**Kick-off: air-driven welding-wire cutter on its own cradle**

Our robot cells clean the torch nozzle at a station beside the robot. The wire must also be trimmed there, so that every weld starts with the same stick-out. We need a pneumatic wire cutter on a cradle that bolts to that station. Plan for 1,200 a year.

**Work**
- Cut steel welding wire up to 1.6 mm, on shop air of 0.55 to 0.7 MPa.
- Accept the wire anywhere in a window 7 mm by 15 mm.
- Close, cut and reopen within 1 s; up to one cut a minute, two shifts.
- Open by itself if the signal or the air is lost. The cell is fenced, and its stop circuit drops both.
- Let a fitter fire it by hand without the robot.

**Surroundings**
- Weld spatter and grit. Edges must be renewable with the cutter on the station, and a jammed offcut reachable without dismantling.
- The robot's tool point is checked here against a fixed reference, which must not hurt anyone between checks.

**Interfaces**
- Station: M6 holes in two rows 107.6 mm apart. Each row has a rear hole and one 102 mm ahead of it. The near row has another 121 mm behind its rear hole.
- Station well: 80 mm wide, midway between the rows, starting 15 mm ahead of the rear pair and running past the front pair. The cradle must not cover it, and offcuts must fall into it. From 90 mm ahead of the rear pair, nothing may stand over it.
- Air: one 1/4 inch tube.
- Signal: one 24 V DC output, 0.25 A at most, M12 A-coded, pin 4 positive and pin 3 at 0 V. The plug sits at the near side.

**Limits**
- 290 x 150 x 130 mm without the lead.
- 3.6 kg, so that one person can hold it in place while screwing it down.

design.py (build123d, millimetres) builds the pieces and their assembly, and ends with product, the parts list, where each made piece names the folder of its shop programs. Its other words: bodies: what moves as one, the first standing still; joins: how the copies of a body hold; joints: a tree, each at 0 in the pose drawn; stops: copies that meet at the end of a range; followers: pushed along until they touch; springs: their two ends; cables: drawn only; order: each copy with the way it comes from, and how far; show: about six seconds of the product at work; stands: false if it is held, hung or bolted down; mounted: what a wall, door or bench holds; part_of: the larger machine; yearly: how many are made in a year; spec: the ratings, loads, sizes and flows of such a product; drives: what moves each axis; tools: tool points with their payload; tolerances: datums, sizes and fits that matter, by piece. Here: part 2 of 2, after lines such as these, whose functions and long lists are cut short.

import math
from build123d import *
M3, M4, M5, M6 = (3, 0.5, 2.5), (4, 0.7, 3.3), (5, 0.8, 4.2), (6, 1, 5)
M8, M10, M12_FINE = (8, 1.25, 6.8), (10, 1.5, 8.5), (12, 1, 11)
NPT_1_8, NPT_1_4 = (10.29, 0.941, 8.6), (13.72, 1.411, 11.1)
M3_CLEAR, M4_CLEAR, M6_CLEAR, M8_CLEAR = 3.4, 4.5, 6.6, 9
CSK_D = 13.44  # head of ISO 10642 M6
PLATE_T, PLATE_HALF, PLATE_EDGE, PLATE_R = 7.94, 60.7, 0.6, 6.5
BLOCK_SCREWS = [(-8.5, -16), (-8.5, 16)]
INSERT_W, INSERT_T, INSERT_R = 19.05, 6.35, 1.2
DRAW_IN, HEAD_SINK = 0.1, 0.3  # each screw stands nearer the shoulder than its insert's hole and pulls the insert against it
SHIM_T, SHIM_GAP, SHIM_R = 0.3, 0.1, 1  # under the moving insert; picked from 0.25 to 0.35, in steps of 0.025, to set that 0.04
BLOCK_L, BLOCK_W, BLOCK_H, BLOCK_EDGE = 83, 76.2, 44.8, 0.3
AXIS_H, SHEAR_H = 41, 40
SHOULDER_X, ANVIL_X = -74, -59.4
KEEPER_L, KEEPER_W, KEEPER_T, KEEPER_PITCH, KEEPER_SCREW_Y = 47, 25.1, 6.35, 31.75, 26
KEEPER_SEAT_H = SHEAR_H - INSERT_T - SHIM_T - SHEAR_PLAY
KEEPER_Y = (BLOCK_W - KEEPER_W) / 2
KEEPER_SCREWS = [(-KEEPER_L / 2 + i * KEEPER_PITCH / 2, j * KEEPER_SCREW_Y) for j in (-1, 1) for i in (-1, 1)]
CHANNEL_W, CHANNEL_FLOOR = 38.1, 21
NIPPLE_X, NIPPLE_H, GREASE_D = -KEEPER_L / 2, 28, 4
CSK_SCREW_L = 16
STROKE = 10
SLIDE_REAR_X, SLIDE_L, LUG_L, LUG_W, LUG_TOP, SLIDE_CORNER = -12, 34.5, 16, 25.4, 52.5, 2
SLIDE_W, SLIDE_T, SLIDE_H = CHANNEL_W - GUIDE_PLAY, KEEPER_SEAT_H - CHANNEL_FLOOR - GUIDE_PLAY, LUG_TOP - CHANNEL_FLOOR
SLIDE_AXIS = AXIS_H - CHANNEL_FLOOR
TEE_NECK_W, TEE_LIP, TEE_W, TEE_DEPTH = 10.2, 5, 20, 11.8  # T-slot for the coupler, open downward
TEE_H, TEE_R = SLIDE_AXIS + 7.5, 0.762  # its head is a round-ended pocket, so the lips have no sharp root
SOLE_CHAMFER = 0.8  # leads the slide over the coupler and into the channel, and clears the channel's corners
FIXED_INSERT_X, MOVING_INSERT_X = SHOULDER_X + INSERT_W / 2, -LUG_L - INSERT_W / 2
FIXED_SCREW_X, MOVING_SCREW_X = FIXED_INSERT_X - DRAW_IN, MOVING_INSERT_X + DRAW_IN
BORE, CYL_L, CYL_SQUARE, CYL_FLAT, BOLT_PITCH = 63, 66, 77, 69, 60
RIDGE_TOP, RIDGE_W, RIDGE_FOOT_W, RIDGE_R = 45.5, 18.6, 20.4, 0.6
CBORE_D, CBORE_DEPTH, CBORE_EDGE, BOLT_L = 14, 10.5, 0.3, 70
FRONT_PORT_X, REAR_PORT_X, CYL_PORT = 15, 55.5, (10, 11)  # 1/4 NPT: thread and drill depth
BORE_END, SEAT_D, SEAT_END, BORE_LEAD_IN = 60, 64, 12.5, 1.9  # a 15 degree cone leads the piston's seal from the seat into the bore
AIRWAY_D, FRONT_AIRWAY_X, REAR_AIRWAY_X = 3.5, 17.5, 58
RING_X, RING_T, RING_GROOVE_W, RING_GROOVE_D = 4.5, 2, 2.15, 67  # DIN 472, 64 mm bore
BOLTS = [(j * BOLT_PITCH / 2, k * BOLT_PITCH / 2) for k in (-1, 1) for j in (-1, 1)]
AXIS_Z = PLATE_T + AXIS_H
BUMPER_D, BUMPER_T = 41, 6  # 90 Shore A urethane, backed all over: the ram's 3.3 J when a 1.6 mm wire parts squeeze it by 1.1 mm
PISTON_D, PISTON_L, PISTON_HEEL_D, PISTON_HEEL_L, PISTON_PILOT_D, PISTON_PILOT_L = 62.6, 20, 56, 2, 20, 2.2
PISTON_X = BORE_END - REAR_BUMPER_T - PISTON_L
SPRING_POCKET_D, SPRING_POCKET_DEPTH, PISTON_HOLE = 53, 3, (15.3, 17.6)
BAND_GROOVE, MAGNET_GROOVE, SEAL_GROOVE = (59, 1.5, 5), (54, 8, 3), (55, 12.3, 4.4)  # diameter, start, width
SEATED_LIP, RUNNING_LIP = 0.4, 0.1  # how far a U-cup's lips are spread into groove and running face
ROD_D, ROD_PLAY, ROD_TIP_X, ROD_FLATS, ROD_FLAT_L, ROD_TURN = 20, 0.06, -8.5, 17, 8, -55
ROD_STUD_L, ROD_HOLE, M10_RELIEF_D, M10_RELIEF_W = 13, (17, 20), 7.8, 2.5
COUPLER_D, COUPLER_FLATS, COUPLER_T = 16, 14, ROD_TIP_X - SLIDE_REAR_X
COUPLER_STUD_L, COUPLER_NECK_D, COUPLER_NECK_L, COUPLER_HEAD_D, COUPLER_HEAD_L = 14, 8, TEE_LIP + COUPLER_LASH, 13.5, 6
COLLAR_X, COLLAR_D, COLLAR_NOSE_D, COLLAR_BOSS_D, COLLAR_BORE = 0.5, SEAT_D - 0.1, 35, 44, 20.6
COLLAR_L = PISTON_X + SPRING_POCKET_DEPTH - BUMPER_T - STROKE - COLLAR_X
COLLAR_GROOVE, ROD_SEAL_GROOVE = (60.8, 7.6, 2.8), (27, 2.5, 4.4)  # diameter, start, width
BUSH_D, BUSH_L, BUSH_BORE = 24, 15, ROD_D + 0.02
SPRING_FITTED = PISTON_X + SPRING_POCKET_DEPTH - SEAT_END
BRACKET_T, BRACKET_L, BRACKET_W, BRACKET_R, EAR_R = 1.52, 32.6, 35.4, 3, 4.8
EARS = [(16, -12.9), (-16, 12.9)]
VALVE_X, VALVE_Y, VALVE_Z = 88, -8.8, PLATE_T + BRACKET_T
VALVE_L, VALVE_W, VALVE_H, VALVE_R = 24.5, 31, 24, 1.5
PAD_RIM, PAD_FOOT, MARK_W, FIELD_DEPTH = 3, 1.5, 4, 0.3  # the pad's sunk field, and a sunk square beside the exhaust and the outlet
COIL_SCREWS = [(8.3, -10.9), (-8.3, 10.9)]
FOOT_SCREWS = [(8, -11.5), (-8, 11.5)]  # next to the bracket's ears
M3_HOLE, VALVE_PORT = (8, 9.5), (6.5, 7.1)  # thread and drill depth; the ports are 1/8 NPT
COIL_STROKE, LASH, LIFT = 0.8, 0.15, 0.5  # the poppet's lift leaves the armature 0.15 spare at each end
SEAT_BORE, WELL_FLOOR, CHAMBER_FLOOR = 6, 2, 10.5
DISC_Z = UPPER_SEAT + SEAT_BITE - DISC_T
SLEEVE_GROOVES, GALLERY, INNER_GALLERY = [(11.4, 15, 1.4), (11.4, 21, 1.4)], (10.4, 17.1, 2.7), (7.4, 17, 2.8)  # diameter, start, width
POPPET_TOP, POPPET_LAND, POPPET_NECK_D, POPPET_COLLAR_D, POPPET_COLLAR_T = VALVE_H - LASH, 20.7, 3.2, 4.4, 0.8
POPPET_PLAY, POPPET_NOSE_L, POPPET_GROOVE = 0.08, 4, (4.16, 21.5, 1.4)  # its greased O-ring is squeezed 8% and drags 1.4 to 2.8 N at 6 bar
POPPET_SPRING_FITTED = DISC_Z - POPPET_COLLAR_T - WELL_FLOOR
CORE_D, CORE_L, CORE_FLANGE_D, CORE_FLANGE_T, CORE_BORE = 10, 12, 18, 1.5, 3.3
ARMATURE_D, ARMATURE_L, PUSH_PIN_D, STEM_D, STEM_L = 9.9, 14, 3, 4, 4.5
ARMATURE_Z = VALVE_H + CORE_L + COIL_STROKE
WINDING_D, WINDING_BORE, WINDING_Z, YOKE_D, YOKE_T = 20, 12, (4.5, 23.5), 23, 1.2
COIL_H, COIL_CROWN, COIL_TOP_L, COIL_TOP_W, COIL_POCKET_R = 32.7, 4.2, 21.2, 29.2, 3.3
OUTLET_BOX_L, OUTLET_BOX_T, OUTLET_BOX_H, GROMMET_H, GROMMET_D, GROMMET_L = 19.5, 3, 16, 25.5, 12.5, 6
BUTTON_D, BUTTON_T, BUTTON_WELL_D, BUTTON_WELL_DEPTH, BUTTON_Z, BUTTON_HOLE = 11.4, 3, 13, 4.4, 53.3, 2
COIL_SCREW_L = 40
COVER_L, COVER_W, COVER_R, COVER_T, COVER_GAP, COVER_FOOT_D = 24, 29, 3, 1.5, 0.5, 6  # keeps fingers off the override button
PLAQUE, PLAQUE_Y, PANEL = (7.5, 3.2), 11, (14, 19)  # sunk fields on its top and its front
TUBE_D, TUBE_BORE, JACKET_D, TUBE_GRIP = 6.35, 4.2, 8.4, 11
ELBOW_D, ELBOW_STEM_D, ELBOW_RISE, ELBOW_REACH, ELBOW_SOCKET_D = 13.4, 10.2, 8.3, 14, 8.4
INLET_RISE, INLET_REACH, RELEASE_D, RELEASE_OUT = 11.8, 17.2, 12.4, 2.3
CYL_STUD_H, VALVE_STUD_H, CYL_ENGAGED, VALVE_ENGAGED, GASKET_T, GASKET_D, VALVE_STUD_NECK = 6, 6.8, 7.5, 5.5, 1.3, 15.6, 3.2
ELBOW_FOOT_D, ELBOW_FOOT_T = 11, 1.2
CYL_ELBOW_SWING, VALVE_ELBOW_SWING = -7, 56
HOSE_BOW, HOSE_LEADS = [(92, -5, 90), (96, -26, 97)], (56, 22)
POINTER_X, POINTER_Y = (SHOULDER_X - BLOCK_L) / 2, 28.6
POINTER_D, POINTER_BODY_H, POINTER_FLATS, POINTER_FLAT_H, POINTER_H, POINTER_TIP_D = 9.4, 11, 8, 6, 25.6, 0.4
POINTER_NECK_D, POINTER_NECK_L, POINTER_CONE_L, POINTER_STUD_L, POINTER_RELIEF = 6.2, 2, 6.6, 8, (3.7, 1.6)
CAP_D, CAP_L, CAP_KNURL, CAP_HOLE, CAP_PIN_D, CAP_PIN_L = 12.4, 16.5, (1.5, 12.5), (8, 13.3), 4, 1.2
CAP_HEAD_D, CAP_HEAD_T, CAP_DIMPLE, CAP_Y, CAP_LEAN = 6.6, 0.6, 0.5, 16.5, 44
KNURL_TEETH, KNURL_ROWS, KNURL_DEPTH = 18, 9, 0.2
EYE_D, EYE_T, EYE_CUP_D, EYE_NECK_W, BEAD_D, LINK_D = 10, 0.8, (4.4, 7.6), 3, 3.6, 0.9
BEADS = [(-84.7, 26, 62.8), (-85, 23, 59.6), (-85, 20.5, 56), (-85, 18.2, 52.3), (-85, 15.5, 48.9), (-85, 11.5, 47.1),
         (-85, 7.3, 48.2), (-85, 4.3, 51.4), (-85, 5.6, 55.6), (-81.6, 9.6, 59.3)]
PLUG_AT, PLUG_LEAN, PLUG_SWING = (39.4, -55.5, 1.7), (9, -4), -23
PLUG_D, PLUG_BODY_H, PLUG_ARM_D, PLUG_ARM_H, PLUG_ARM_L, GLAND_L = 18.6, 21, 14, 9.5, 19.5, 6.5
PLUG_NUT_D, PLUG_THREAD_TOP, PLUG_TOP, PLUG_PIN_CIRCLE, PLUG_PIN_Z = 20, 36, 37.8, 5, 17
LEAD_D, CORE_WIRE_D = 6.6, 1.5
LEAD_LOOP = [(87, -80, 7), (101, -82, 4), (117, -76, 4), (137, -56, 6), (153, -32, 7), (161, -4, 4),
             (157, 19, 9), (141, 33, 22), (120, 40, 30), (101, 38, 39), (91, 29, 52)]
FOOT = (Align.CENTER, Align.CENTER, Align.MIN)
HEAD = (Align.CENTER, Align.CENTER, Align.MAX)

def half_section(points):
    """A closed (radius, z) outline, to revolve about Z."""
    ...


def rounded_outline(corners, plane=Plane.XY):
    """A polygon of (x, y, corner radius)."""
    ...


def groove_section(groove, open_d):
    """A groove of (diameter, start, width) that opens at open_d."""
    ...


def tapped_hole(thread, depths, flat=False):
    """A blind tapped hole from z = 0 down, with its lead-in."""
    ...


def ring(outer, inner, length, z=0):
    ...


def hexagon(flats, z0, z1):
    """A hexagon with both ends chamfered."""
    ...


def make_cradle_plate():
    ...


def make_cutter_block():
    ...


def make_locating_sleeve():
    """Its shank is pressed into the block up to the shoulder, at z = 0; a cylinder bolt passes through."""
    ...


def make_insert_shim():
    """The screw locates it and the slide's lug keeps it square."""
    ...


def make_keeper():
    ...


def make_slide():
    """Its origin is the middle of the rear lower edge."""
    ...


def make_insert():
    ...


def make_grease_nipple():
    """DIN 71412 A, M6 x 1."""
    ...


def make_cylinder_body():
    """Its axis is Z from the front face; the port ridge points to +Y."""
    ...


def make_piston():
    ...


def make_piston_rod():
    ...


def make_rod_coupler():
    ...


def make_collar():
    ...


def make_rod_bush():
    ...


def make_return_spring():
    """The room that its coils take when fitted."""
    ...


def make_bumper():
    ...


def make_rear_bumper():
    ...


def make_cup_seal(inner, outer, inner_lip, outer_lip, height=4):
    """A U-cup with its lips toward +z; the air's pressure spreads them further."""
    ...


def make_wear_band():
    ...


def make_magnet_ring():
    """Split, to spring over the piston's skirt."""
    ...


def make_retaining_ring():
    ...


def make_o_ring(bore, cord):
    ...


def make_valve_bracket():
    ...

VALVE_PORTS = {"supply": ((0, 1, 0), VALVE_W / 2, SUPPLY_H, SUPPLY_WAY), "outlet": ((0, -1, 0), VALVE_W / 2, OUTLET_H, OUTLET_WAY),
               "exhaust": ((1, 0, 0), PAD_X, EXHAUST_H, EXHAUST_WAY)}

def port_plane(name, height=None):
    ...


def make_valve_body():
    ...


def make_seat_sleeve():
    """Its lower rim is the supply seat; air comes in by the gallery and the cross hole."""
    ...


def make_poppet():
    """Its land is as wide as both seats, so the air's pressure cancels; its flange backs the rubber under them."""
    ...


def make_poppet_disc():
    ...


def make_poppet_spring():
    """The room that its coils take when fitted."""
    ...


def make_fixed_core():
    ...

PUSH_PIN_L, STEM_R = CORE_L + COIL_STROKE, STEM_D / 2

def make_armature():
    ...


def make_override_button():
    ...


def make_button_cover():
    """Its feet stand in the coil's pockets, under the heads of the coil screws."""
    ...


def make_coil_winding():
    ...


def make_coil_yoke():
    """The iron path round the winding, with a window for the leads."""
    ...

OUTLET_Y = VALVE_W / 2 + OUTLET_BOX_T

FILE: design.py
def make_coil_moulding():
    shoulder = COIL_H - COIL_CROWN
    with BuildPart() as part:
        for z, length, width in ((0, VALVE_L, VALVE_W), (shoulder, VALVE_L, VALVE_W), (COIL_H, COIL_TOP_L, COIL_TOP_W)):
            with BuildSketch(Plane.XY.offset(z)):
                RectangleRounded(length, width, 1)
        loft(ruled=True)
        with Locations((0, OUTLET_Y, COIL_H)):
            Box(OUTLET_BOX_L, OUTLET_BOX_T + 2, OUTLET_BOX_H, align=(Align.CENTER, Align.MAX, Align.MAX))
        with BuildSketch(Plane.XY.offset(shoulder)):  # pockets for the screw heads
            with Locations(*COIL_SCREWS):
                Circle(COIL_POCKET_R)
            (x, y), (u, v) = COIL_SCREWS
            with Locations((x + 5 - COIL_POCKET_R, y - 5), (x + 5, y - 5 + COIL_POCKET_R)):
                Rectangle(10, 10)
            with Locations((u - 5, v)):
                Rectangle(10, 2 * COIL_POCKET_R)
        extrude(amount=COIL_CROWN, mode=Mode.SUBTRACT)
        with Locations(*COIL_SCREWS):
            Cylinder(M3_CLEAR / 2, COIL_H, align=FOOT, mode=Mode.SUBTRACT)
        with Locations(*[(x * 0.85, -y, COIL_H) for x, y in COIL_SCREWS]):  # ejector marks
            Cylinder(2.4, 0.2, align=HEAD, mode=Mode.SUBTRACT)
        with Locations((0, PLAQUE_Y, COIL_H)):
            Box(*PLAQUE, FIELD_DEPTH, align=HEAD, mode=Mode.SUBTRACT)
        with Locations((-VALVE_L / 2, 0, shoulder + 1)):
            Box(FIELD_DEPTH, *PANEL, align=(Align.MIN, Align.CENTER, Align.MAX), mode=Mode.SUBTRACT)
        lip, well = ARMATURE_Z + ARMATURE_L - VALVE_H, COIL_H - BUTTON_WELL_DEPTH
        revolve(half_section([(0, 0), (CORE_FLANGE_D / 2 + 0.1, 0), (CORE_FLANGE_D / 2 + 0.1, CORE_FLANGE_T), (CORE_D / 2 + 0.05, CORE_FLANGE_T),
                              (CORE_D / 2 + 0.05, lip), (STEM_R + 0.5, lip), (STEM_R + 0.5, well), (BUTTON_WELL_D / 2, well),
                              (BUTTON_WELL_D / 2, COIL_H), (0, COIL_H)]), Axis.Z, mode=Mode.SUBTRACT)
        add([make_coil_winding(), make_coil_yoke()], mode=Mode.SUBTRACT)
        with Locations((0, WINDING_D / 2 - 0.5, GROMMET_H - 2)):  # the leads' way out
            Box(5, OUTLET_Y, 7, align=(Align.CENTER, Align.MIN, Align.CENTER), mode=Mode.SUBTRACT)
    return part.part


def make_coil_grommet():
    with BuildPart() as part:
        revolve(half_section([(2.5, 0), (GROMMET_D / 2, 0), (GROMMET_D / 2, 1.5), (4.8, 2), (4.2, GROMMET_L), (LEAD_D / 2, GROMMET_L),
                              (LEAD_D / 2, 2), (2.5, 2)]), Axis.Z)
    return part.part


# ---------------------------------------------------------------- fittings and hose

def pipe_stub(thread, engaged, top):
    r = thread[0] / 2
    return half_section([(0, -engaged), (r - 0.7, -engaged), (r, 0.7 - engaged), (r, top), (0, top)])


def make_vent_shell(thread, engaged, flats, neck, top, rim):
    """The shell of a breather or silencer; z = 0 is the port's face."""
    with BuildPart() as part:
        revolve(pipe_stub(thread, engaged, neck), Axis.Z)
        add(hexagon(flats, neck, top - rim))
        with Locations((0, 0, top)):
            Cylinder(flats / 2 - 0.1, rim, align=HEAD)
            CounterBoreHole(thread[0] * 0.3, flats / 2 - 0.7, 2)
    return part.part


def make_vent_filter(flats):
    r = flats / 2 - 0.7
    with BuildPart() as part:
        revolve(half_section([(0, -2), (r, -2), (r, 0), (r - 1.5, 0.5), (0, 0.6)]), Axis.Z)
    return part.part


def make_elbow_stud(thread, engaged, flats, neck, top):
    with BuildPart() as part:
        revolve(pipe_stub(thread, engaged, neck), Axis.Z)
        add(hexagon(flats, neck, top))
        Hole(2.5)
    return part.part


def make_elbow_gasket():
    return ring(GASKET_D, NPT_1_4[0], GASKET_T)


def make_elbow_body(rise, reach, web):
    """The swivelling body: its stem stands on z = 0 and the tube enters along -x."""
    stop, r = reach + RELEASE_OUT - TUBE_GRIP, ELBOW_STEM_D / 2
    with BuildPart() as part:
        Cylinder(r, rise, align=FOOT)
        Cylinder(ELBOW_FOOT_D / 2, ELBOW_FOOT_T, align=FOOT)
        with Locations((0, 0, rise)):
            Sphere(r, rotation=(0, 20, 30))
        with BuildSketch(Plane.YZ):
            with Locations((0, rise)):
                Circle(r - 0.1)
        extrude(amount=4)
        with BuildSketch(Plane.YZ.offset(3)):
            with Locations((0, rise)):
                Circle(ELBOW_D / 2)
        extrude(amount=reach - 3)
        if web:
            extrude(rounded_outline([(-r - 0.4, 1.5, 0), (4, 1.5, 0), (4, rise + ELBOW_D / 2 - 0.3, 0), (-r - 0.4, rise + ELBOW_D / 2 - 0.3, 1.5)], Plane.XZ), 1, both=True)
        Cylinder(2.5, rise + 2.5, align=FOOT, mode=Mode.SUBTRACT)
        for d, start, end in ((TUBE_BORE, 0, stop), (TUBE_D, stop, reach), (ELBOW_SOCKET_D + 1, reach - 4, reach - 3), (ELBOW_SOCKET_D, reach - 3, reach)):
            with Locations(Location((start, 0, rise), (0, 90, 0))):
                Cylinder(d / 2, end - start, align=FOOT, mode=Mode.SUBTRACT)
    return part.part


def make_release_collar():
    with BuildPart() as part:
        revolve(half_section([(TUBE_D / 2, -4), (ELBOW_SOCKET_D / 2 + 0.5, -4), (ELBOW_SOCKET_D / 2 + 0.5, -3), (ELBOW_SOCKET_D / 2, -3),
                              (ELBOW_SOCKET_D / 2, 0.7), (RELEASE_D / 2, 0.7), (RELEASE_D / 2, RELEASE_OUT - 0.4),
                              (RELEASE_D / 2 - 0.4, RELEASE_OUT), (TUBE_D / 2 + 0.3, RELEASE_OUT), (TUBE_D / 2, RELEASE_OUT - 0.3)]), Axis.Z)
    return part.part


def on_axis(x):
    """A place on the cylinder's axis, with Z toward the rear and Y up."""
    return Plane((x, 0, AXIS_Z), x_dir=(0, 1, 0), z_dir=(1, 0, 0)).location


def in_valve(z=0, x=0, y=0):
    return Location((VALVE_X + x, VALVE_Y + y, VALVE_Z + z))


def cylinder_port(x):
    return Location((x, 0, AXIS_Z + RIDGE_TOP))


def valve_port(name):
    return in_valve() * port_plane(name).location


CYL_ELBOW = cylinder_port(REAR_PORT_X) * Location((0, 0, CYL_STUD_H), CYL_ELBOW_SWING)
VALVE_ELBOW = valve_port("outlet") * Location((0, 0, VALVE_STUD_H), VALVE_ELBOW_SWING)
INLET_ELBOW = valve_port("supply") * Location((0, 0, VALVE_STUD_H), 180)
MOUTHS = [elbow * Location((ELBOW_REACH, 0, ELBOW_RISE), (0, 90, 0)) for elbow in (VALVE_ELBOW, CYL_ELBOW)]
INLET_MOUTH = INLET_ELBOW * Location((INLET_REACH, 0, INLET_RISE), (0, 90, 0))


def spot(place, x=0, y=0, z=0):
    return (place * Location((x, y, z))).position


def make_hose():
    """The jacket is stripped back where the tube enters the elbows."""
    start, end = [Plane(mouth).offset(RELEASE_OUT) for mouth in MOUTHS]
    with BuildPart() as part:
        with BuildLine() as path:
            Bezier(start.origin, start.offset(HOSE_LEADS[0]).origin, *HOSE_BOW, end.offset(HOSE_LEADS[1]).origin, end.origin)
        with BuildSketch(start):
            Circle(JACKET_D / 2)
            Circle(TUBE_BORE / 2, mode=Mode.SUBTRACT)
        sweep(path=path.line)
        with BuildSketch(start, end):
            Circle(TUBE_D / 2)
            Circle(TUBE_BORE / 2 + 0.05, mode=Mode.SUBTRACT)
        extrude(amount=-TUBE_GRIP)
    return part.part


# ---------------------------------------------------------------- teach pointer

POINTER_STUD = [(M5[0] / 2 - 0.6, -POINTER_STUD_L), (M5[0] / 2, 0.6 - POINTER_STUD_L), (M5[0] / 2, 0), (POINTER_D / 2 - 0.3, 0), (POINTER_D / 2, 0.3)]
POINTER_TOP = [(POINTER_D / 2, POINTER_BODY_H - 0.3), (POINTER_D / 2 - 0.3, POINTER_BODY_H), (M8[0] / 2, POINTER_BODY_H),
               (M8[0] / 2, POINTER_H - POINTER_CONE_L), (POINTER_TIP_D / 2, POINTER_H)]
POINTER_GROOVES = [(POINTER_NECK_D, POINTER_BODY_H, POINTER_NECK_L), (POINTER_RELIEF[0], -POINTER_RELIEF[1], POINTER_RELIEF[1])]


def make_teach_pointer():
    """The cap screws onto the M8 under its point; the chain's eye lies in the neck."""
    with BuildPart() as part:
        revolve(half_section([(0, -POINTER_STUD_L), *POINTER_STUD, *POINTER_TOP, (0, POINTER_H)]), Axis.Z)
        for groove in POINTER_GROOVES:
            revolve(groove_section(groove, CAP_D), Axis.Z, mode=Mode.SUBTRACT)
        with PolarLocations(POINTER_FLATS / 2, 2):
            Box(CAP_D, CAP_D, POINTER_FLAT_H, align=(Align.MIN, Align.CENTER, Align.MIN), mode=Mode.SUBTRACT)
    return part.part


CAP_OUTSIDE = [(CAP_D / 2 - 0.4, 0), (CAP_D / 2, 0.4), (CAP_D / 2, CAP_L - 1), (CAP_D / 2 - 1, CAP_L), (CAP_PIN_D / 2, CAP_L)]


def make_knurl_dent(rise):
    """One diamond of the cap's knurl, on the +X side; the rows are rise apart."""
    r = CAP_D / 2
    with BuildPart() as dent:
        for x, size in ((r - KNURL_DEPTH, 0.1), (r + 0.01, 0.9)):
            across, along = size * math.pi * r / KNURL_TEETH, size * rise
            with BuildSketch(Plane.YZ.offset(x)):
                Polygon((across, 0), (0, along), (-across, 0), (0, -along), align=None)
        loft(ruled=True)
    return dent.part


def make_pointer_cap(headed=True):
    """Its pin is peened over the chain's eye; before that the pin holds the head's metal as length."""
    top = CAP_L + CAP_PIN_L
    crown = top + CAP_HEAD_T
    pin = [(CAP_PIN_D / 2, top), (CAP_HEAD_D / 2, top), (CAP_HEAD_D / 2, crown), (CAP_DIMPLE, crown), (0, crown - CAP_DIMPLE)]
    if not headed:
        top += round(CAP_HEAD_T * (CAP_HEAD_D / CAP_PIN_D) ** 2, 1)
        pin = [(CAP_PIN_D / 2, top), (0, top)]
    rise = (CAP_KNURL[1] - CAP_KNURL[0]) / (KNURL_ROWS + 1)
    dent = make_knurl_dent(rise)
    with BuildPart() as part:
        revolve(half_section([(0, 0), *CAP_OUTSIDE, *pin]), Axis.Z)
        with Locations(Location((0, 0, 0), (180, 0, 0))):
            add(tapped_hole(M8, CAP_HOLE), mode=Mode.SUBTRACT)
        with Locations(*[Location((0, 0, CAP_KNURL[0] + (k + 1) * rise), k * 180 / KNURL_TEETH) for k in range(KNURL_ROWS)]):
            with PolarLocations(0, KNURL_TEETH):
                add(dent, mode=Mode.SUBTRACT)
    return part.part


POINTER = Location((POINTER_X, POINTER_Y, PLATE_T + BLOCK_H))
LEAN = math.radians(CAP_LEAN)
CAP = Location((SHOULDER_X + (BLOCK_H - SHEAR_H) / math.tan(LEAN) + CAP_D / 2 * math.sin(LEAN), CAP_Y, PLATE_T + SHEAR_H + CAP_D / 2 * math.cos(LEAN)),
               (0, CAP_LEAN - 90, 0))


def make_bead_chain():
    eyes = [(Plane(POINTER).offset(POINTER_BODY_H), POINTER_NECK_D, BEADS[0]), (Plane(CAP).offset(CAP_L + 0.2), CAP_PIN_D, BEADS[-1])]
    with BuildPart() as part:
        for (plane, pin, bead), cup in zip(eyes, EYE_CUP_D):
            seat = plane.to_local_coords(Vector(bead))
            with BuildSketch(plane):
                Circle(EYE_D / 2)
                with Locations((seat.X, seat.Y)):
                    Circle(cup / 2)
                SlotCenterPoint((seat.X / 2, seat.Y / 2), (seat.X, seat.Y), EYE_NECK_W)
                Circle(pin / 2 + 0.1, mode=Mode.SUBTRACT)
            extrude(amount=EYE_T)
        with Locations(*BEADS):
            Sphere(BEAD_D / 2)
        for a, b in zip(BEADS, BEADS[1:]):
            with Locations(Plane(a, z_dir=Vector(b) - a)):
                Cylinder(LINK_D / 2, math.dist(a, b), align=FOOT)
    return part.part


# ---------------------------------------------------------------- plug

PLUG = Location(PLUG_AT, (-PLUG_LEAN[0], PLUG_LEAN[1], PLUG_SWING))
PLUG_ARM = Location((0, 0, PLUG_ARM_H), (0, 90, 0))
# Pin number: place; the key stands at +y, between pins 1 and 2
PLUG_PINS = {n: tuple(Vector(PLUG_PIN_CIRCLE / 2, 0).rotate(Axis.Z, 90 * n - 45))[:2] for n in (1, 2, 3, 4)}


def make_plug_housing():
    r = PLUG_D / 2
    with BuildPart() as part:
        revolve(half_section([(0, 0), (r - 0.8, 0), (r, 0.8), (r, 3), (r - 0.4, 3), (r - 0.4, 3.5), (r, 3.5), (r, PLUG_BODY_H - 4.5),
                              (r + 0.5, PLUG_BODY_H - 4), (r + 0.5, PLUG_BODY_H), (0, PLUG_BODY_H)]), Axis.Z)
        with Locations(PLUG_ARM):
            Cylinder(PLUG_ARM_D / 2 - 0.3, PLUG_ARM_L, align=FOOT)
            add(hexagon(PLUG_ARM_D - 0.4, PLUG_ARM_L, PLUG_ARM_L + GLAND_L))
            Cylinder(LEAD_D / 2, PLUG_ARM_L + GLAND_L, align=FOOT, mode=Mode.SUBTRACT)
        with Locations((0, 0, 2)):
            Cylinder(r - 2.5, PLUG_BODY_H - 4, align=FOOT, mode=Mode.SUBTRACT)
        with Locations((0, 0, PLUG_BODY_H)):  # the contact carrier, its shroud and its key
            Cylinder(5.2, PLUG_TOP - PLUG_BODY_H, align=FOOT)
        with Locations((0, 0, PLUG_TOP)):
            Cylinder(4.2, 9, align=HEAD, mode=Mode.SUBTRACT)
            with Locations((0, 4, 0)):
                Cylinder(0.7, 9, align=HEAD)
        with Locations(*[(x, y, PLUG_PIN_Z) for x, y in PLUG_PINS.values()]):
            add(make_plug_pin(), mode=Mode.SUBTRACT)
    return part.part


def make_plug_nut():
    z, r = PLUG_BODY_H, PLUG_NUT_D / 2
    with BuildPart() as part:
        revolve(half_section([(0, z + 2.5), (r, z + 2.5), (r, z + 5.6), (r - 0.8, z + 6.4), (6.6, z + 7), (6, z + 7.6),
                              (6, PLUG_THREAD_TOP - 0.5), (5.5, PLUG_THREAD_TOP), (0, PLUG_THREAD_TOP)]), Axis.Z)
        with BuildSketch(Plane.XY.offset(z + 2.5)):
            with PolarLocations(r + 0.05, 48):
                Rectangle(0.6, 0.6, rotation=45)
        extrude(amount=4, mode=Mode.SUBTRACT)
        add(hexagon(r * 1.76, z, z + 2.5))
        Cylinder(5.2, PLUG_TOP, align=FOOT, mode=Mode.SUBTRACT)
    return part.part


def make_plug_pin():
    with BuildPart() as part:
        Cylinder(0.5, PLUG_TOP - PLUG_PIN_Z - 1.5, align=FOOT)
        chamfer(part.edges().group_by(Axis.Z)[-1], 0.25)
        with Locations((0, 0, 4)):
            Cylinder(1.1, 5, align=FOOT)
    return part.part


# ---------------------------------------------------------------- screws

def make_screw(thread, length, head, key, socket):
    """head: its (radius, z) outline; key: across flats."""
    r, lead, top = thread[0] / 2, min(0.6, thread[0] * 0.12), head[-1][1]
    with BuildPart() as part:
        revolve(half_section([(0, -length), (r - lead, -length), (r, lead - length), *head, (0, top)]), Axis.Z)
        with BuildSketch(Plane.XY.offset(top)):
            RegularPolygon(key / 2, 6, major_radius=False)
        extrude(amount=-socket, mode=Mode.SUBTRACT)
    return part.part


def make_cap_screw(thread, length, head_d, key):
    d = thread[0]
    return make_screw(thread, length, [(d / 2, 0), (head_d / 2, 0), (head_d / 2, 0.9 * d), (head_d / 2 - 0.09 * d, d)], key, 0.55 * d)


def make_countersunk_screw():
    return make_screw(M6, CSK_SCREW_L, [(3, 3 - CSK_D / 2), (CSK_D / 2 - 0.25, -0.25), (CSK_D / 2 - 0.45, 0)], 4, 2.6)


def make_button_screw():
    return make_screw(M3, 8, [(1.5, 0), (2.85, 0), (2.85, 0.4), (2.2, 1.2), (1.3, 1.65)], 2, 1.1)


# ---------------------------------------------------------------- assembly

SLIDE_AT = Location((SLIDE_REAR_X, 0, PLATE_T + CHANNEL_FLOOR))
FIXED_INSERT = Location((FIXED_INSERT_X, 0, PLATE_T + SHEAR_H))
MOVING_INSERT = SLIDE_AT * Location((MOVING_INSERT_X, 0, SLIDE_T + SHIM_T))
INSERT_SCREWS = [place * Location((i * DRAW_IN, 0, INSERT_T - HEAD_SINK + DRAW_IN)) for place, i in ((FIXED_INSERT, -1), (MOVING_INSERT, 1))]
ROD = on_axis(ROD_TIP_X) * Location((0, 0, 0), ROD_TURN)
BREATHER, SILENCER = dict(flats=15.9, neck=5.2, top=11, rim=0.6), dict(flats=11.1, neck=2.4, top=9.4, rim=2)
GROMMET = in_valve(VALVE_H + GROMMET_H, 0, OUTLET_Y) * Location((0, 0, 0), (-90, 0, 0))
OVER = (180, 0, 0)

if __name__ == "__main__":
    csk_screw, insert, keeper, locator, release = make_countersunk_screw(), make_insert(), make_keeper(), make_locating_sleeve(), make_release_collar()
    bolt, bracket_screw, foot_screw, coil_screw = make_cap_screw(M8, BOLT_L, 13, 6), make_cap_screw(M4, 8, 7, 3), make_button_screw(), make_cap_screw(M3, COIL_SCREW_L, 5.5, 2.5)
    elbow, valve_stud = make_elbow_body(ELBOW_RISE, ELBOW_REACH, True), make_elbow_stud(NPT_1_8, VALVE_ENGAGED, 11.1, VALVE_STUD_NECK, VALVE_STUD_H)
    sleeve_seal, pin = make_o_ring(11.4, 1), make_plug_pin()
    assembly = Compound(children=[
        Location() * make_cradle_plate(),  # Cradle plate-1
        Location((0, 0, PLATE_T)) * make_cutter_block(),  # Cutter block-1
        *[Location((x, y, 0), OVER) * csk_screw for x, y in BLOCK_SCREWS],  # Block screw
        SLIDE_AT * make_slide(),  # Slide-1
        *[Location((-KEEPER_L / 2, j * KEEPER_Y, PLATE_T + KEEPER_SEAT_H), 90 - 90 * j) * keeper for j in (-1, 1)],  # Keeper
        *[Location((x, y, PLATE_T + KEEPER_SEAT_H + KEEPER_T)) * csk_screw for x, y in KEEPER_SCREWS],  # Keeper screw
        *[place * insert for place in (FIXED_INSERT, MOVING_INSERT)],  # Cutter insert
        *[place * csk_screw for place in INSERT_SCREWS],  # Insert screw
        SLIDE_AT * Location((MOVING_SCREW_X, 0, SLIDE_T)) * make_insert_shim(),  # Insert shim-1
        Location((NIPPLE_X, -BLOCK_W / 2, PLATE_T + NIPPLE_H), (90, 0, 0)) * make_grease_nipple(),  # Grease nipple-1
        POINTER * make_teach_pointer(),  # Teach pointer-1
        CAP * make_pointer_cap(),  # Pointer cap-1
        Location() * make_bead_chain(),  # Bead chain-1
        *[on_axis(0) * Location(at) * locator for at in BOLTS[:2]],  # Locating sleeve
        on_axis(0) * make_cylinder_body(),  # Cylinder body-1
        *[on_axis(CYL_L - CBORE_DEPTH) * Location(at) * bolt for at in BOLTS[:2]],  # Cylinder bolt
        on_axis(PISTON_X) * make_piston(),  # Piston-1
        on_axis(PISTON_X + BAND_GROOVE[1]) * make_wear_band(),  # Wear band-1
        on_axis(PISTON_X + MAGNET_GROOVE[1]) * make_magnet_ring(),  # Magnet ring-1
        on_axis(PISTON_X + SEAL_GROOVE[1]) * make_cup_seal(SEAL_GROOVE[0], BORE, SEATED_LIP, RUNNING_LIP),  # Piston seal-1
        on_axis(PISTON_X + SPRING_POCKET_DEPTH - BUMPER_T) * make_bumper(),  # Bumper-1
        on_axis(PISTON_X + PISTON_L) * make_rear_bumper(),  # Rear bumper-1
        ROD * make_piston_rod(),  # Piston rod-1
        ROD * make_rod_coupler(),  # Rod coupler-1
        on_axis(SEAT_END) * make_return_spring(),  # Return spring-1
        on_axis(COLLAR_X) * make_collar(),  # Collar-1
        on_axis(COLLAR_X + COLLAR_L - BUSH_L) * make_rod_bush(),  # Rod bush-1
        on_axis(COLLAR_X + ROD_SEAL_GROOVE[1]) * make_cup_seal(ROD_D, ROD_SEAL_GROOVE[0], RUNNING_LIP, SEATED_LIP),  # Rod seal-1
        on_axis(COLLAR_X + COLLAR_GROOVE[1] + COLLAR_GROOVE[2] / 2) * make_o_ring(60.5, 2),  # Collar O-ring-1
        on_axis(RING_X) * make_retaining_ring(),  # Retaining ring-1
        cylinder_port(FRONT_PORT_X) * make_vent_shell(NPT_1_4, CYL_ENGAGED, **BREATHER),  # Breather-1
        cylinder_port(FRONT_PORT_X) * Location((0, 0, BREATHER["top"])) * make_vent_filter(BREATHER["flats"]),  # Breather filter-1
        cylinder_port(REAR_PORT_X) * Location((0, 0, 0), 10) * make_elbow_stud(NPT_1_4, CYL_ENGAGED, 14.3, GASKET_T, CYL_STUD_H),  # Cylinder elbow stud-1
        cylinder_port(REAR_PORT_X) * make_elbow_gasket(),  # Cylinder elbow gasket-1
        CYL_ELBOW * elbow,  # Cylinder elbow-1
        MOUTHS[1] * release,  # Cylinder elbow collar-1
        in_valve(-BRACKET_T) * make_valve_bracket(),  # Valve bracket-1
        *[in_valve(0, x, y) * bracket_screw for x, y in EARS],  # Bracket screw
        *[in_valve(-BRACKET_T, x, y) * Location((0, 0, 0), OVER) * foot_screw for x, y in FOOT_SCREWS],  # Valve foot screw
        in_valve() * make_valve_body(),  # Valve body-1
        in_valve(WELL_FLOOR) * make_poppet_spring(),  # Poppet spring-1
        in_valve() * make_poppet(),  # Poppet-1
        in_valve(DISC_Z) * make_poppet_disc(),  # Poppet disc-1
        in_valve(POPPET_GROOVE[1] + POPPET_GROOVE[2] / 2) * make_o_ring(4.1, 1),  # Poppet O-ring-1
        in_valve() * make_seat_sleeve(),  # Seat sleeve-1
        *[in_valve(z + w / 2) * sleeve_seal for _, z, w in SLEEVE_GROOVES],  # Sleeve O-ring
        in_valve(VALVE_H) * make_fixed_core(),  # Fixed core-1
        in_valve(ARMATURE_Z - LASH) * make_armature(),  # Armature-1
        in_valve(BUTTON_Z - LASH) * make_override_button(),  # Override button-1
        in_valve(VALVE_H) * make_coil_moulding(),  # Coil moulding-1
        in_valve(VALVE_H) * make_coil_winding(),  # Coil winding-1
        in_valve(VALVE_H) * make_coil_yoke(),  # Coil yoke-1
        GROMMET * make_coil_grommet(),  # Coil grommet-1
        in_valve(VALVE_H + COIL_H - COIL_CROWN) * make_button_cover(),  # Button cover-1
        *[in_valve(VALVE_H + COIL_H + COVER_GAP + COVER_T, x, y) * coil_screw for x, y in COIL_SCREWS],  # Coil screw
        valve_port("exhaust") * make_vent_shell(NPT_1_8, VALVE_ENGAGED, **SILENCER),  # Silencer-1
        valve_port("exhaust") * Location((0, 0, SILENCER["top"])) * make_vent_filter(SILENCER["flats"]),  # Silencer filter-1
        valve_port("outlet") * valve_stud,  # Outlet elbow stud-1
        VALVE_ELBOW * elbow,  # Outlet elbow-1
        MOUTHS[0] * release,  # Outlet elbow collar-1
        valve_port("supply") * valve_stud,  # Inlet elbow stud-1
        INLET_ELBOW * make_elbow_body(INLET_RISE, INLET_REACH, False),  # Inlet elbow-1
        INLET_MOUTH * release,  # Inlet elbow collar-1
        Location() * make_hose(),  # Hose-1
        PLUG * make_plug_housing(),  # Plug housing-1
        PLUG * make_plug_nut(),  # Plug nut-1
        *[PLUG * Location((x, y, PLUG_PIN_Z)) * pin for x, y in PLUG_PINS.values()],  # Plug pin
    ])


def made(name, material, finish, **more):
    return name, {"folder": name.lower().replace(" ", "_"), "material": material, "finish": finish, **more}


def bought(name, sold_as, material=None, finish=None, **more):
    return name, {"bought": sold_as, **({"material": material} if material else {}), **({"finish": finish} if finish else {}), **more}


def thread(size, start, end, male=True):
    ends = [[0, 0, p] if isinstance(p, (int, float)) else list(p) for p in (start, end)]
    return {"male": male, "d": size[0], "pitch": size[1], "from": ends[0], "to": ends[1]}


def copies(name, count):
    return [f"{name}-{k + 1}" for k in range(count)]


def put(names, way=None, travel=None, **more):
    return {"put": [names] if isinstance(names, str) else names, **({"from": way, "travel": travel} if way else {}), **more}


def elbow_parts(name):
    return [f"{name} elbow stud-1", f"{name} elbow-1", f"{name} elbow collar-1"]


def way_point(place, x=0, y=0, z=0, along=(0, 0, 1)):
    return ["frame", list(spot(place, x, y, z)), list(spot(place, *along) - spot(place))]


UP, DOWN, FRONT, REAR, NEAR, FAR = [0, 0, 1], [0, 0, -1], [-1, 0, 0], [1, 0, 0], [0, -1, 0], [0, 1, 0]
ALUMINIUM, BLACKENED, NBR = "aluminium 6061-T6", "blackened steel", "rubber NBR"
CYLINDER = "compact air cylinder SMC NCDQ2B63-10 special: 63 bore, 10 stroke, single acting, 70 N spring return, urethane bumpers, 1/4 NPT, M10 rod, 1 MPa"
VALVE = "3/2 solenoid valve SMC VT307-5G1-01N-F: 24 V DC 4 W, 1/8 NPT, 0.9 MPa, with manual override, flying leads and foot bracket"
M12_PLUG = "M12 angled male plug, 4 pins, A-coded, 4 A, with cable gland"
CYL_FITTING, OUT_FITTING = "push-in elbow, 1/4 inch tube, gasketed universal thread for 1/4 NPT", "push-in elbow, 1/4 inch tube, 1/8 NPT"
IN_FITTING = "flame-resistant push-in elbow, 1/4 inch tube, 1/8 NPT"
BREATHER_NAME, SILENCER_NAME = "breather vent 1/4 NPT with sintered bronze filter", "exhaust silencer 1/8 NPT with sintered bronze filter"
PISTON_PARTS = ["Piston-1", "Wear band-1", "Magnet ring-1", "Piston seal-1", "Bumper-1", "Rear bumper-1", "Piston rod-1"]
CYLINDER_PARTS = ["Cylinder body-1", "Collar-1", "Rod bush-1", "Rod seal-1", "Collar O-ring-1", "Retaining ring-1", "Return spring-1", *PISTON_PARTS]
POPPET_PARTS, ARMATURE_PARTS = ["Poppet-1", "Poppet disc-1", "Poppet O-ring-1"], ["Armature-1", "Override button-1"]
VALVE_PARTS = ["Valve body-1", "Valve bracket-1", *copies("Valve foot screw", 2), "Seat sleeve-1", *copies("Sleeve O-ring", 2), "Poppet spring-1",
               "Coil moulding-1", "Coil winding-1", "Coil yoke-1", "Coil grommet-1", "Fixed core-1", *POPPET_PARTS, *ARMATURE_PARTS]
LEAD_ENDS = [spot(GROMMET, z=GROMMET_L), *map(Vector, reversed(LEAD_LOOP)), spot(PLUG * PLUG_ARM, z=PLUG_ARM_L + GLAND_L)]

product = {
    "name": "Pneumatic welding-wire cutter on its cradle",
    "yearly": 1200,
    "part_of": "nozzle cleaning station of a welding robot cell",
    "pieces": dict([
        made("Cradle plate", ALUMINIUM, "black anodised aluminium"),
        made("Cutter block", "alloy steel 42CrMo4", BLACKENED),
        made("Slide", "alloy steel 42CrMo4", BLACKENED),
        made("Keeper", "alloy steel 42CrMo4", BLACKENED),
        made("Teach pointer", "stainless steel 303", "stainless steel", threads=[thread(M5, -POINTER_RELIEF[1], -POINTER_STUD_L)]),
        made("Pointer cap", "stainless steel 304", "stainless steel", set=True),
        made("Rod coupler", "alloy steel 42CrMo4", BLACKENED, threads=[thread(M10, M10_RELIEF_W, COUPLER_STUD_L)]),
        made("Locating sleeve", "free-cutting steel 11SMnPb30", BLACKENED),
        made("Insert shim", "stainless spring steel 301", "stainless steel"),
        made("Button cover", ALUMINIUM, "black anodised aluminium"),
        bought("Cutter insert", "square carbide shear insert 19.05 x 6.35, both sizes ground to +-0.01, countersunk", "tungsten carbide", "steel", grams=29),
        *[bought(name, "ISO10642 M6x16", finish=BLACKENED) for name in ("Block screw", "Keeper screw", "Insert screw")],

        bought("Cylinder bolt", "ISO4762 M8x70", finish=BLACKENED),
        bought("Bracket screw", "ISO4762 M4x8", finish=BLACKENED),
        bought("Coil screw", "ISO4762 M3x40", finish=BLACKENED),
        bought("Grease nipple", "grease nipple DIN 71412 A M6", "steel", "zinc steel", threads=[thread(M6, 0, -5.5)]),
        bought("Bead chain", "bead chain 3.6 mm with two end eyes", "brass", "nickel", grams=3),
        bought("Cylinder body", CYLINDER, "aluminium 6063-T6", "aluminium", grams=328,
               threads=[thread(NPT_1_4, (0, RIDGE_TOP, z), (0, RIDGE_TOP - CYL_PORT[0], z), False) for z in (FRONT_PORT_X, REAR_PORT_X)]),
        bought("Piston", CYLINDER, ALUMINIUM, "aluminium", grams=124),
        bought("Piston rod", CYLINDER, "steel C45", "chrome", grams=113, threads=[thread(M10, 0, ROD_HOLE[0], False)]),
        bought("Collar", CYLINDER, ALUMINIUM, "aluminium", grams=83),
        bought("Rod bush", CYLINDER, "phosphor bronze", "bronze", grams=18),
        bought("Return spring", CYLINDER, "spring steel", "steel", grams=34),
        *[bought(name, CYLINDER, "TPU", "#c8a040 plastic") for name in ("Bumper", "Rear bumper")],
        bought("Wear band", CYLINDER, "PTFE", "#d8c890 plastic"),
        bought("Magnet ring", CYLINDER, NBR, "#4a3a32 plastic", grams=8),
        *[bought(name, CYLINDER, NBR, "black rubber") for name in ("Piston seal", "Rod seal", "Collar O-ring")],
        bought("Retaining ring", CYLINDER, "spring steel", BLACKENED),
        bought("Valve body", VALVE, "aluminium A380", "aluminium", grams=42,
               threads=[thread(NPT_1_8, port_plane(name).origin, port_plane(name).offset(-VALVE_PORT[0]).origin, False) for name in VALVE_PORTS]
               + [thread(M3, (x, y, VALVE_H), (x, y, VALVE_H - M3_HOLE[0]), False) for x, y in COIL_SCREWS]),
        bought("Valve bracket", VALVE, "steel DC01", "nickel", grams=14),
        bought("Valve foot screw", VALVE, "steel", "zinc steel"),
        bought("Seat sleeve", VALVE, "brass", "brass"),
        bought("Poppet", VALVE, ALUMINIUM, "aluminium"),
        *[bought(name, VALVE, NBR, "black rubber") for name in ("Poppet disc", "Poppet O-ring", "Sleeve O-ring")],
        bought("Poppet spring", VALVE, "stainless steel 304", "stainless steel", grams=0.2),
        bought("Coil moulding", VALVE, "PBT", "#222226 plastic", grams=14),
        bought("Coil winding", VALVE, "copper", "copper", grams=24),
        bought("Coil yoke", VALVE, "steel", "zinc steel", grams=19),
        bought("Coil grommet", VALVE, NBR, "grey rubber", grams=1),
        bought("Fixed core", VALVE, "stainless steel 430", "stainless steel", grams=8),
        bought("Armature", VALVE, "stainless steel 430", "stainless steel", grams=9),
        bought("Override button", VALVE, "acetal (POM)", "#2a2a2c plastic"),
        bought("Breather", BREATHER_NAME, "brass", "brass", threads=[thread(NPT_1_4, BREATHER["neck"], -CYL_ENGAGED)]),
        bought("Breather filter", BREATHER_NAME, "sintered bronze", "bronze"),
        bought("Silencer", SILENCER_NAME, "steel", "zinc steel", threads=[thread(NPT_1_8, SILENCER["neck"], -VALVE_ENGAGED)]),
        bought("Silencer filter", SILENCER_NAME, "sintered bronze", "bronze"),
        bought("Cylinder elbow stud", CYL_FITTING, "brass", "brass", threads=[thread(NPT_1_4, GASKET_T, -CYL_ENGAGED)]),
        bought("Cylinder elbow gasket", CYL_FITTING, "steel", BLACKENED),
        bought("Cylinder elbow", CYL_FITTING, "PBT", "#b4b2ae plastic"),
        bought("Cylinder elbow collar", CYL_FITTING, "acetal (POM)", "#e8662c plastic"),
        bought("Outlet elbow stud", OUT_FITTING, "brass", "brass", threads=[thread(NPT_1_8, VALVE_STUD_NECK, -VALVE_ENGAGED)]),
        bought("Outlet elbow", OUT_FITTING, "PBT", "#b4b2ae plastic"),
        bought("Outlet elbow collar", OUT_FITTING, "acetal (POM)", "#e8662c plastic"),
        bought("Inlet elbow stud", IN_FITTING, "brass", "brass", threads=[thread(NPT_1_8, VALVE_STUD_NECK, -VALVE_ENGAGED)]),
        bought("Inlet elbow", IN_FITTING, "PBT", "#3c3a38 plastic"),
        bought("Inlet elbow collar", IN_FITTING, "acetal (POM)", "#12904c plastic"),
        bought("Hose", "jacketed polyurethane air hose, 1/4 inch", "TPU", "#2c2c2e plastic", tube=JACKET_D),
        bought("Plug housing", M12_PLUG, "PA6", "#1c1c1e plastic", grams=10),
        bought("Plug nut", M12_PLUG, "brass", "nickel", grams=13, hosted=True, threads=[thread(M12_FINE, PLUG_BODY_H + 7.6, PLUG_THREAD_TOP)]),
        bought("Plug pin", M12_PLUG, "brass", "gold"),
    ]),
    "bodies": {
        "frame": ["Cradle plate-1"],
        "ram": [*PISTON_PARTS, "Rod coupler-1", "Slide-1", "Insert shim-1", "Cutter insert-2", "Insert screw-2"],
        "armature": ARMATURE_PARTS,
        "poppet": POPPET_PARTS,
    },
    "joins": [
        *[[name, "Cutter block-1", "press"] for name in copies("Locating sleeve", 2)],
        ["Hose-1", "Outlet elbow-1", "press"], ["Hose-1", "Cylinder elbow-1", "press"],
        ["Bead chain-1", "Teach pointer-1", "linked"], ["Pointer cap-1", "Bead chain-1", "stake"],
    ],
    "joints": [
        {"name": "cut", "type": "slide", "on": "frame", "moves": "ram", "at": [SLIDE_REAR_X, 0, AXIS_Z], "axis": FRONT, "range": [0, STROKE]},
        {"name": "solenoid", "type": "slide", "on": "frame", "moves": "armature", "at": list(spot(in_valve(ARMATURE_Z))), "axis": DOWN, "range": [-LASH, LIFT + LASH]},
        {"name": "poppet", "type": "slide", "on": "frame", "moves": "poppet", "at": list(spot(in_valve(POPPET_LAND))), "axis": DOWN, "range": [0, LIFT + LASH]},
    ],
    "stops": [
        {"joint": "cut", "at": 0, "between": ["Rear bumper-1", "Cylinder body-1"]}, {"joint": "cut", "at": STROKE, "between": ["Bumper-1", "Collar-1"]},
        {"joint": "solenoid", "at": -LASH, "between": ["Armature-1", "Coil moulding-1"]},
        {"joint": "solenoid", "at": LIFT + LASH, "between": ["Armature-1", "Fixed core-1"]},
    ],
    "followers": [{"joint": "poppet", "between": ["Poppet-1", "Armature-1"], "toward": -1}],
    "springs": [
        {"copy": "Return spring-1", "from": ["frame", [SEAT_END, 0, AXIS_Z]], "to": ["ram", [SEAT_END + SPRING_FITTED, 0, AXIS_Z]]},
        {"copy": "Poppet spring-1", "from": ["frame", list(spot(in_valve(WELL_FLOOR)))], "to": ["poppet", list(spot(in_valve(WELL_FLOOR + POPPET_SPRING_FITTED)))]},
    ],
    # Thrust: 3117 mm2 x 0.6 MPa less the spring's 105 N; the peak is at 0.7 MPa. Both drives only push, and springs bring them back
    "drives": [
        {"joint": "cut", "by": ["Cylinder body-1", "Piston-1"], "rated": 1760, "peak": 2070, "speed": 100, "brake": False},
        {"joint": "solenoid", "by": ["Coil winding-1", "Armature-1"], "rated": 10, "peak": 14, "speed": 40, "brake": False},
    ],
    "tools": [{"on": "Cutter insert-2", "at": list(spot(MOVING_INSERT, -INSERT_W / 2, 0, INSERT_T)), "payload_kg": 0}],
    # One rail: 24 V DC, 0.17 A, from the robot controller's switched, suppressed, short-circuit-proof output, on pins 4 (+) and 3 (0 V) of the M12 plug.
    # Its only load is the valve's 4 W coil, reached by two 0.5 mm2 cores in one sleeve. There is no brake, encoder, sensor or fan.
    # The cell's stop circuit drops that output and dumps the air; both springs then open the cutter.
    "cables": [
        {"d": LEAD_D, "finish": "black plastic", "through": [
            way_point(GROMMET, z=2.2),
            *[["frame", list(b), list((c - a).normalized())] for a, b, c in zip(LEAD_ENDS, LEAD_ENDS[1:], LEAD_ENDS[2:])],
            way_point(PLUG * PLUG_ARM, z=PLUG_ARM_L + GLAND_L, along=(0, 0, -1)), way_point(PLUG * PLUG_ARM, z=PLUG_D / 2, along=(0, 0, -1))]},
        *[{"d": CORE_WIRE_D, "finish": colour, "through": [way_point(in_valve(VALVE_H), x, WINDING_D / 2, WINDING_Z[1] - 1.5, FAR), way_point(GROMMET, x, 0, 2.2)]}
          for colour, x in (("red plastic", -1), ("black plastic", 1))],
        *[{"d": CORE_WIRE_D, "finish": colour, "through": [way_point(PLUG, PLUG_D / 2, side, PLUG_ARM_H, FRONT), way_point(PLUG, x, y, PLUG_PIN_Z)]}
          for colour, (x, y), side in (("red plastic", PLUG_PINS[4], -1), ("black plastic", PLUG_PINS[3], 1))],
    ],
    # Every screw and the coupler go in with medium threadlocker, and the taper pipe threads with sealant.
    # The shim is picked from the measured step between anvil and keeper seat less the insert's thickness, and again with each new insert.
    "order": [
        put("Cradle plate-1"),
        {"group": "block", "steps": [put("Cutter block-1"), put(copies("Locating sleeve", 2), REAR, 10)]},
        put("@block", UP, 60),
        put(copies("Block screw", 2), DOWN, 20),
        {"group": "cylinder", "steps": [
            put(CYLINDER_PARTS),
            put("Rod coupler-1", FRONT, 16),
            put(["Breather-1", "Breather filter-1"], UP, 12),
            put([*elbow_parts("Cylinder"), "Cylinder elbow gasket-1"], UP, 12)]},
        put("@cylinder", REAR, 30),
        put(copies("Cylinder bolt", 2), REAR, 75),
        put("Slide-1", UP, 40),
        put(copies("Keeper", 2), UP, 25),
        put(copies("Keeper screw", 4), UP, 20),
        put("Insert shim-1", UP, 20),
        put(copies("Cutter insert", 2), UP, 20),
        put(copies("Insert screw", 2), UP, 20),
        put("Grease nipple-1", NEAR, 10),
        put("Teach pointer-1", UP, 12),
        put("Pointer cap-1", UP, 30),
        put("Bead chain-1", in_place="opened"),  # the cap is peened to it on the bench, and its other eye closed round the pointer
        {"group": "valve", "steps": [
            put(VALVE_PARTS),
            put("Button cover-1", UP, 10),
            put(copies("Coil screw", 2), UP, 45),
            put(["Silencer-1", "Silencer filter-1"], REAR, 8),
            put(elbow_parts("Outlet"), NEAR, 8),
            put(elbow_parts("Inlet"), FAR, 8)]},
        put("@valve", path=[[0, 0, 4], [60, 0, 0]]),
        put(copies("Bracket screw", 2), UP, 12),
        put("Hose-1", in_place="threaded"),  # bent, and each end pushed into its elbow
        put(["Plug housing-1", "Plug nut-1", *copies("Plug pin", 4)], NEAR, 30),  # wired to the lead, then laid in the notch
    ],
    "show": [step for _ in range(2) for step in (
        {"move": {"solenoid": LIFT}, "seconds": 0.3}, {"move": {"cut": STROKE}, "seconds": 1.1},
        {"move": {"solenoid": 0}, "seconds": 0.3}, {"move": {"cut": 0}, "seconds": 1.3})],
    # The slide's lips and the coupler's neck set the lash between them
    "tolerances": {
        "Slide": {"datums": [[-LUG_L, 0, 0], [-LUG_L, SLIDE_W / 2, SOLE_CHAMFER + 1], [0, 0, TEE_H]],
                  "features": [{"at": [-TEE_LIP, TEE_NECK_W / 2 + 0.5, SLIDE_AXIS], "place": 0.03}]},
        "Rod coupler": {"datums": [[COUPLER_HEAD_D / 2 - 1, 0, -COUPLER_T]],
                        "features": [{"at": [COUPLER_HEAD_D / 2 - 1, 0, -COUPLER_T - COUPLER_NECK_L], "place": 0.02}]},
    },
    "stands": False,
    "mounted": ["Cradle plate-1"],
    "spec": {
        "grams": 3200,
        "volts": 24, "watts": 4,
        "mates": [["Plug nut-1", "M12x1"], ["Cylinder body-1", "holes 60"]],
        "work": [{"drive": "cut", "by": "fluid", "out": "cut", "travel": STROKE, "newtons": 1400, "rated": 1870}],
        "loads": [{"in": "Cylinder body-1", "bar": 10}, {"in": "Valve body-1", "bar": 9},
                  {"on": "Cutter insert-1", "newtons": 1760, "way": FRONT, "at": list(spot(FIXED_INSERT, INSERT_W / 2))},
                  {"on": "Cutter insert-2", "newtons": 1760, "way": REAR, "at": list(spot(MOVING_INSERT, -INSERT_W / 2, 0, INSERT_T))}],
        "flows": [
            {"of": "air", "bar": 6, "in": list(spot(INLET_MOUTH, z=-1)), "out": [REAR_AIRWAY_X, 0, AXIS_Z + BORE / 2 - 1.5],
             "open": {"solenoid": LIFT}, "shut": {"solenoid": 0}, "bore": 1.5},
            {"of": "air", "bar": 6, "in": [REAR_AIRWAY_X, 0, AXIS_Z + BORE / 2 - 1.5], "out": list(spot(valve_port("exhaust"), z=2)),
             "open": {"solenoid": 0}, "shut": {"solenoid": LIFT}, "bore": 1.5}],
    },
}
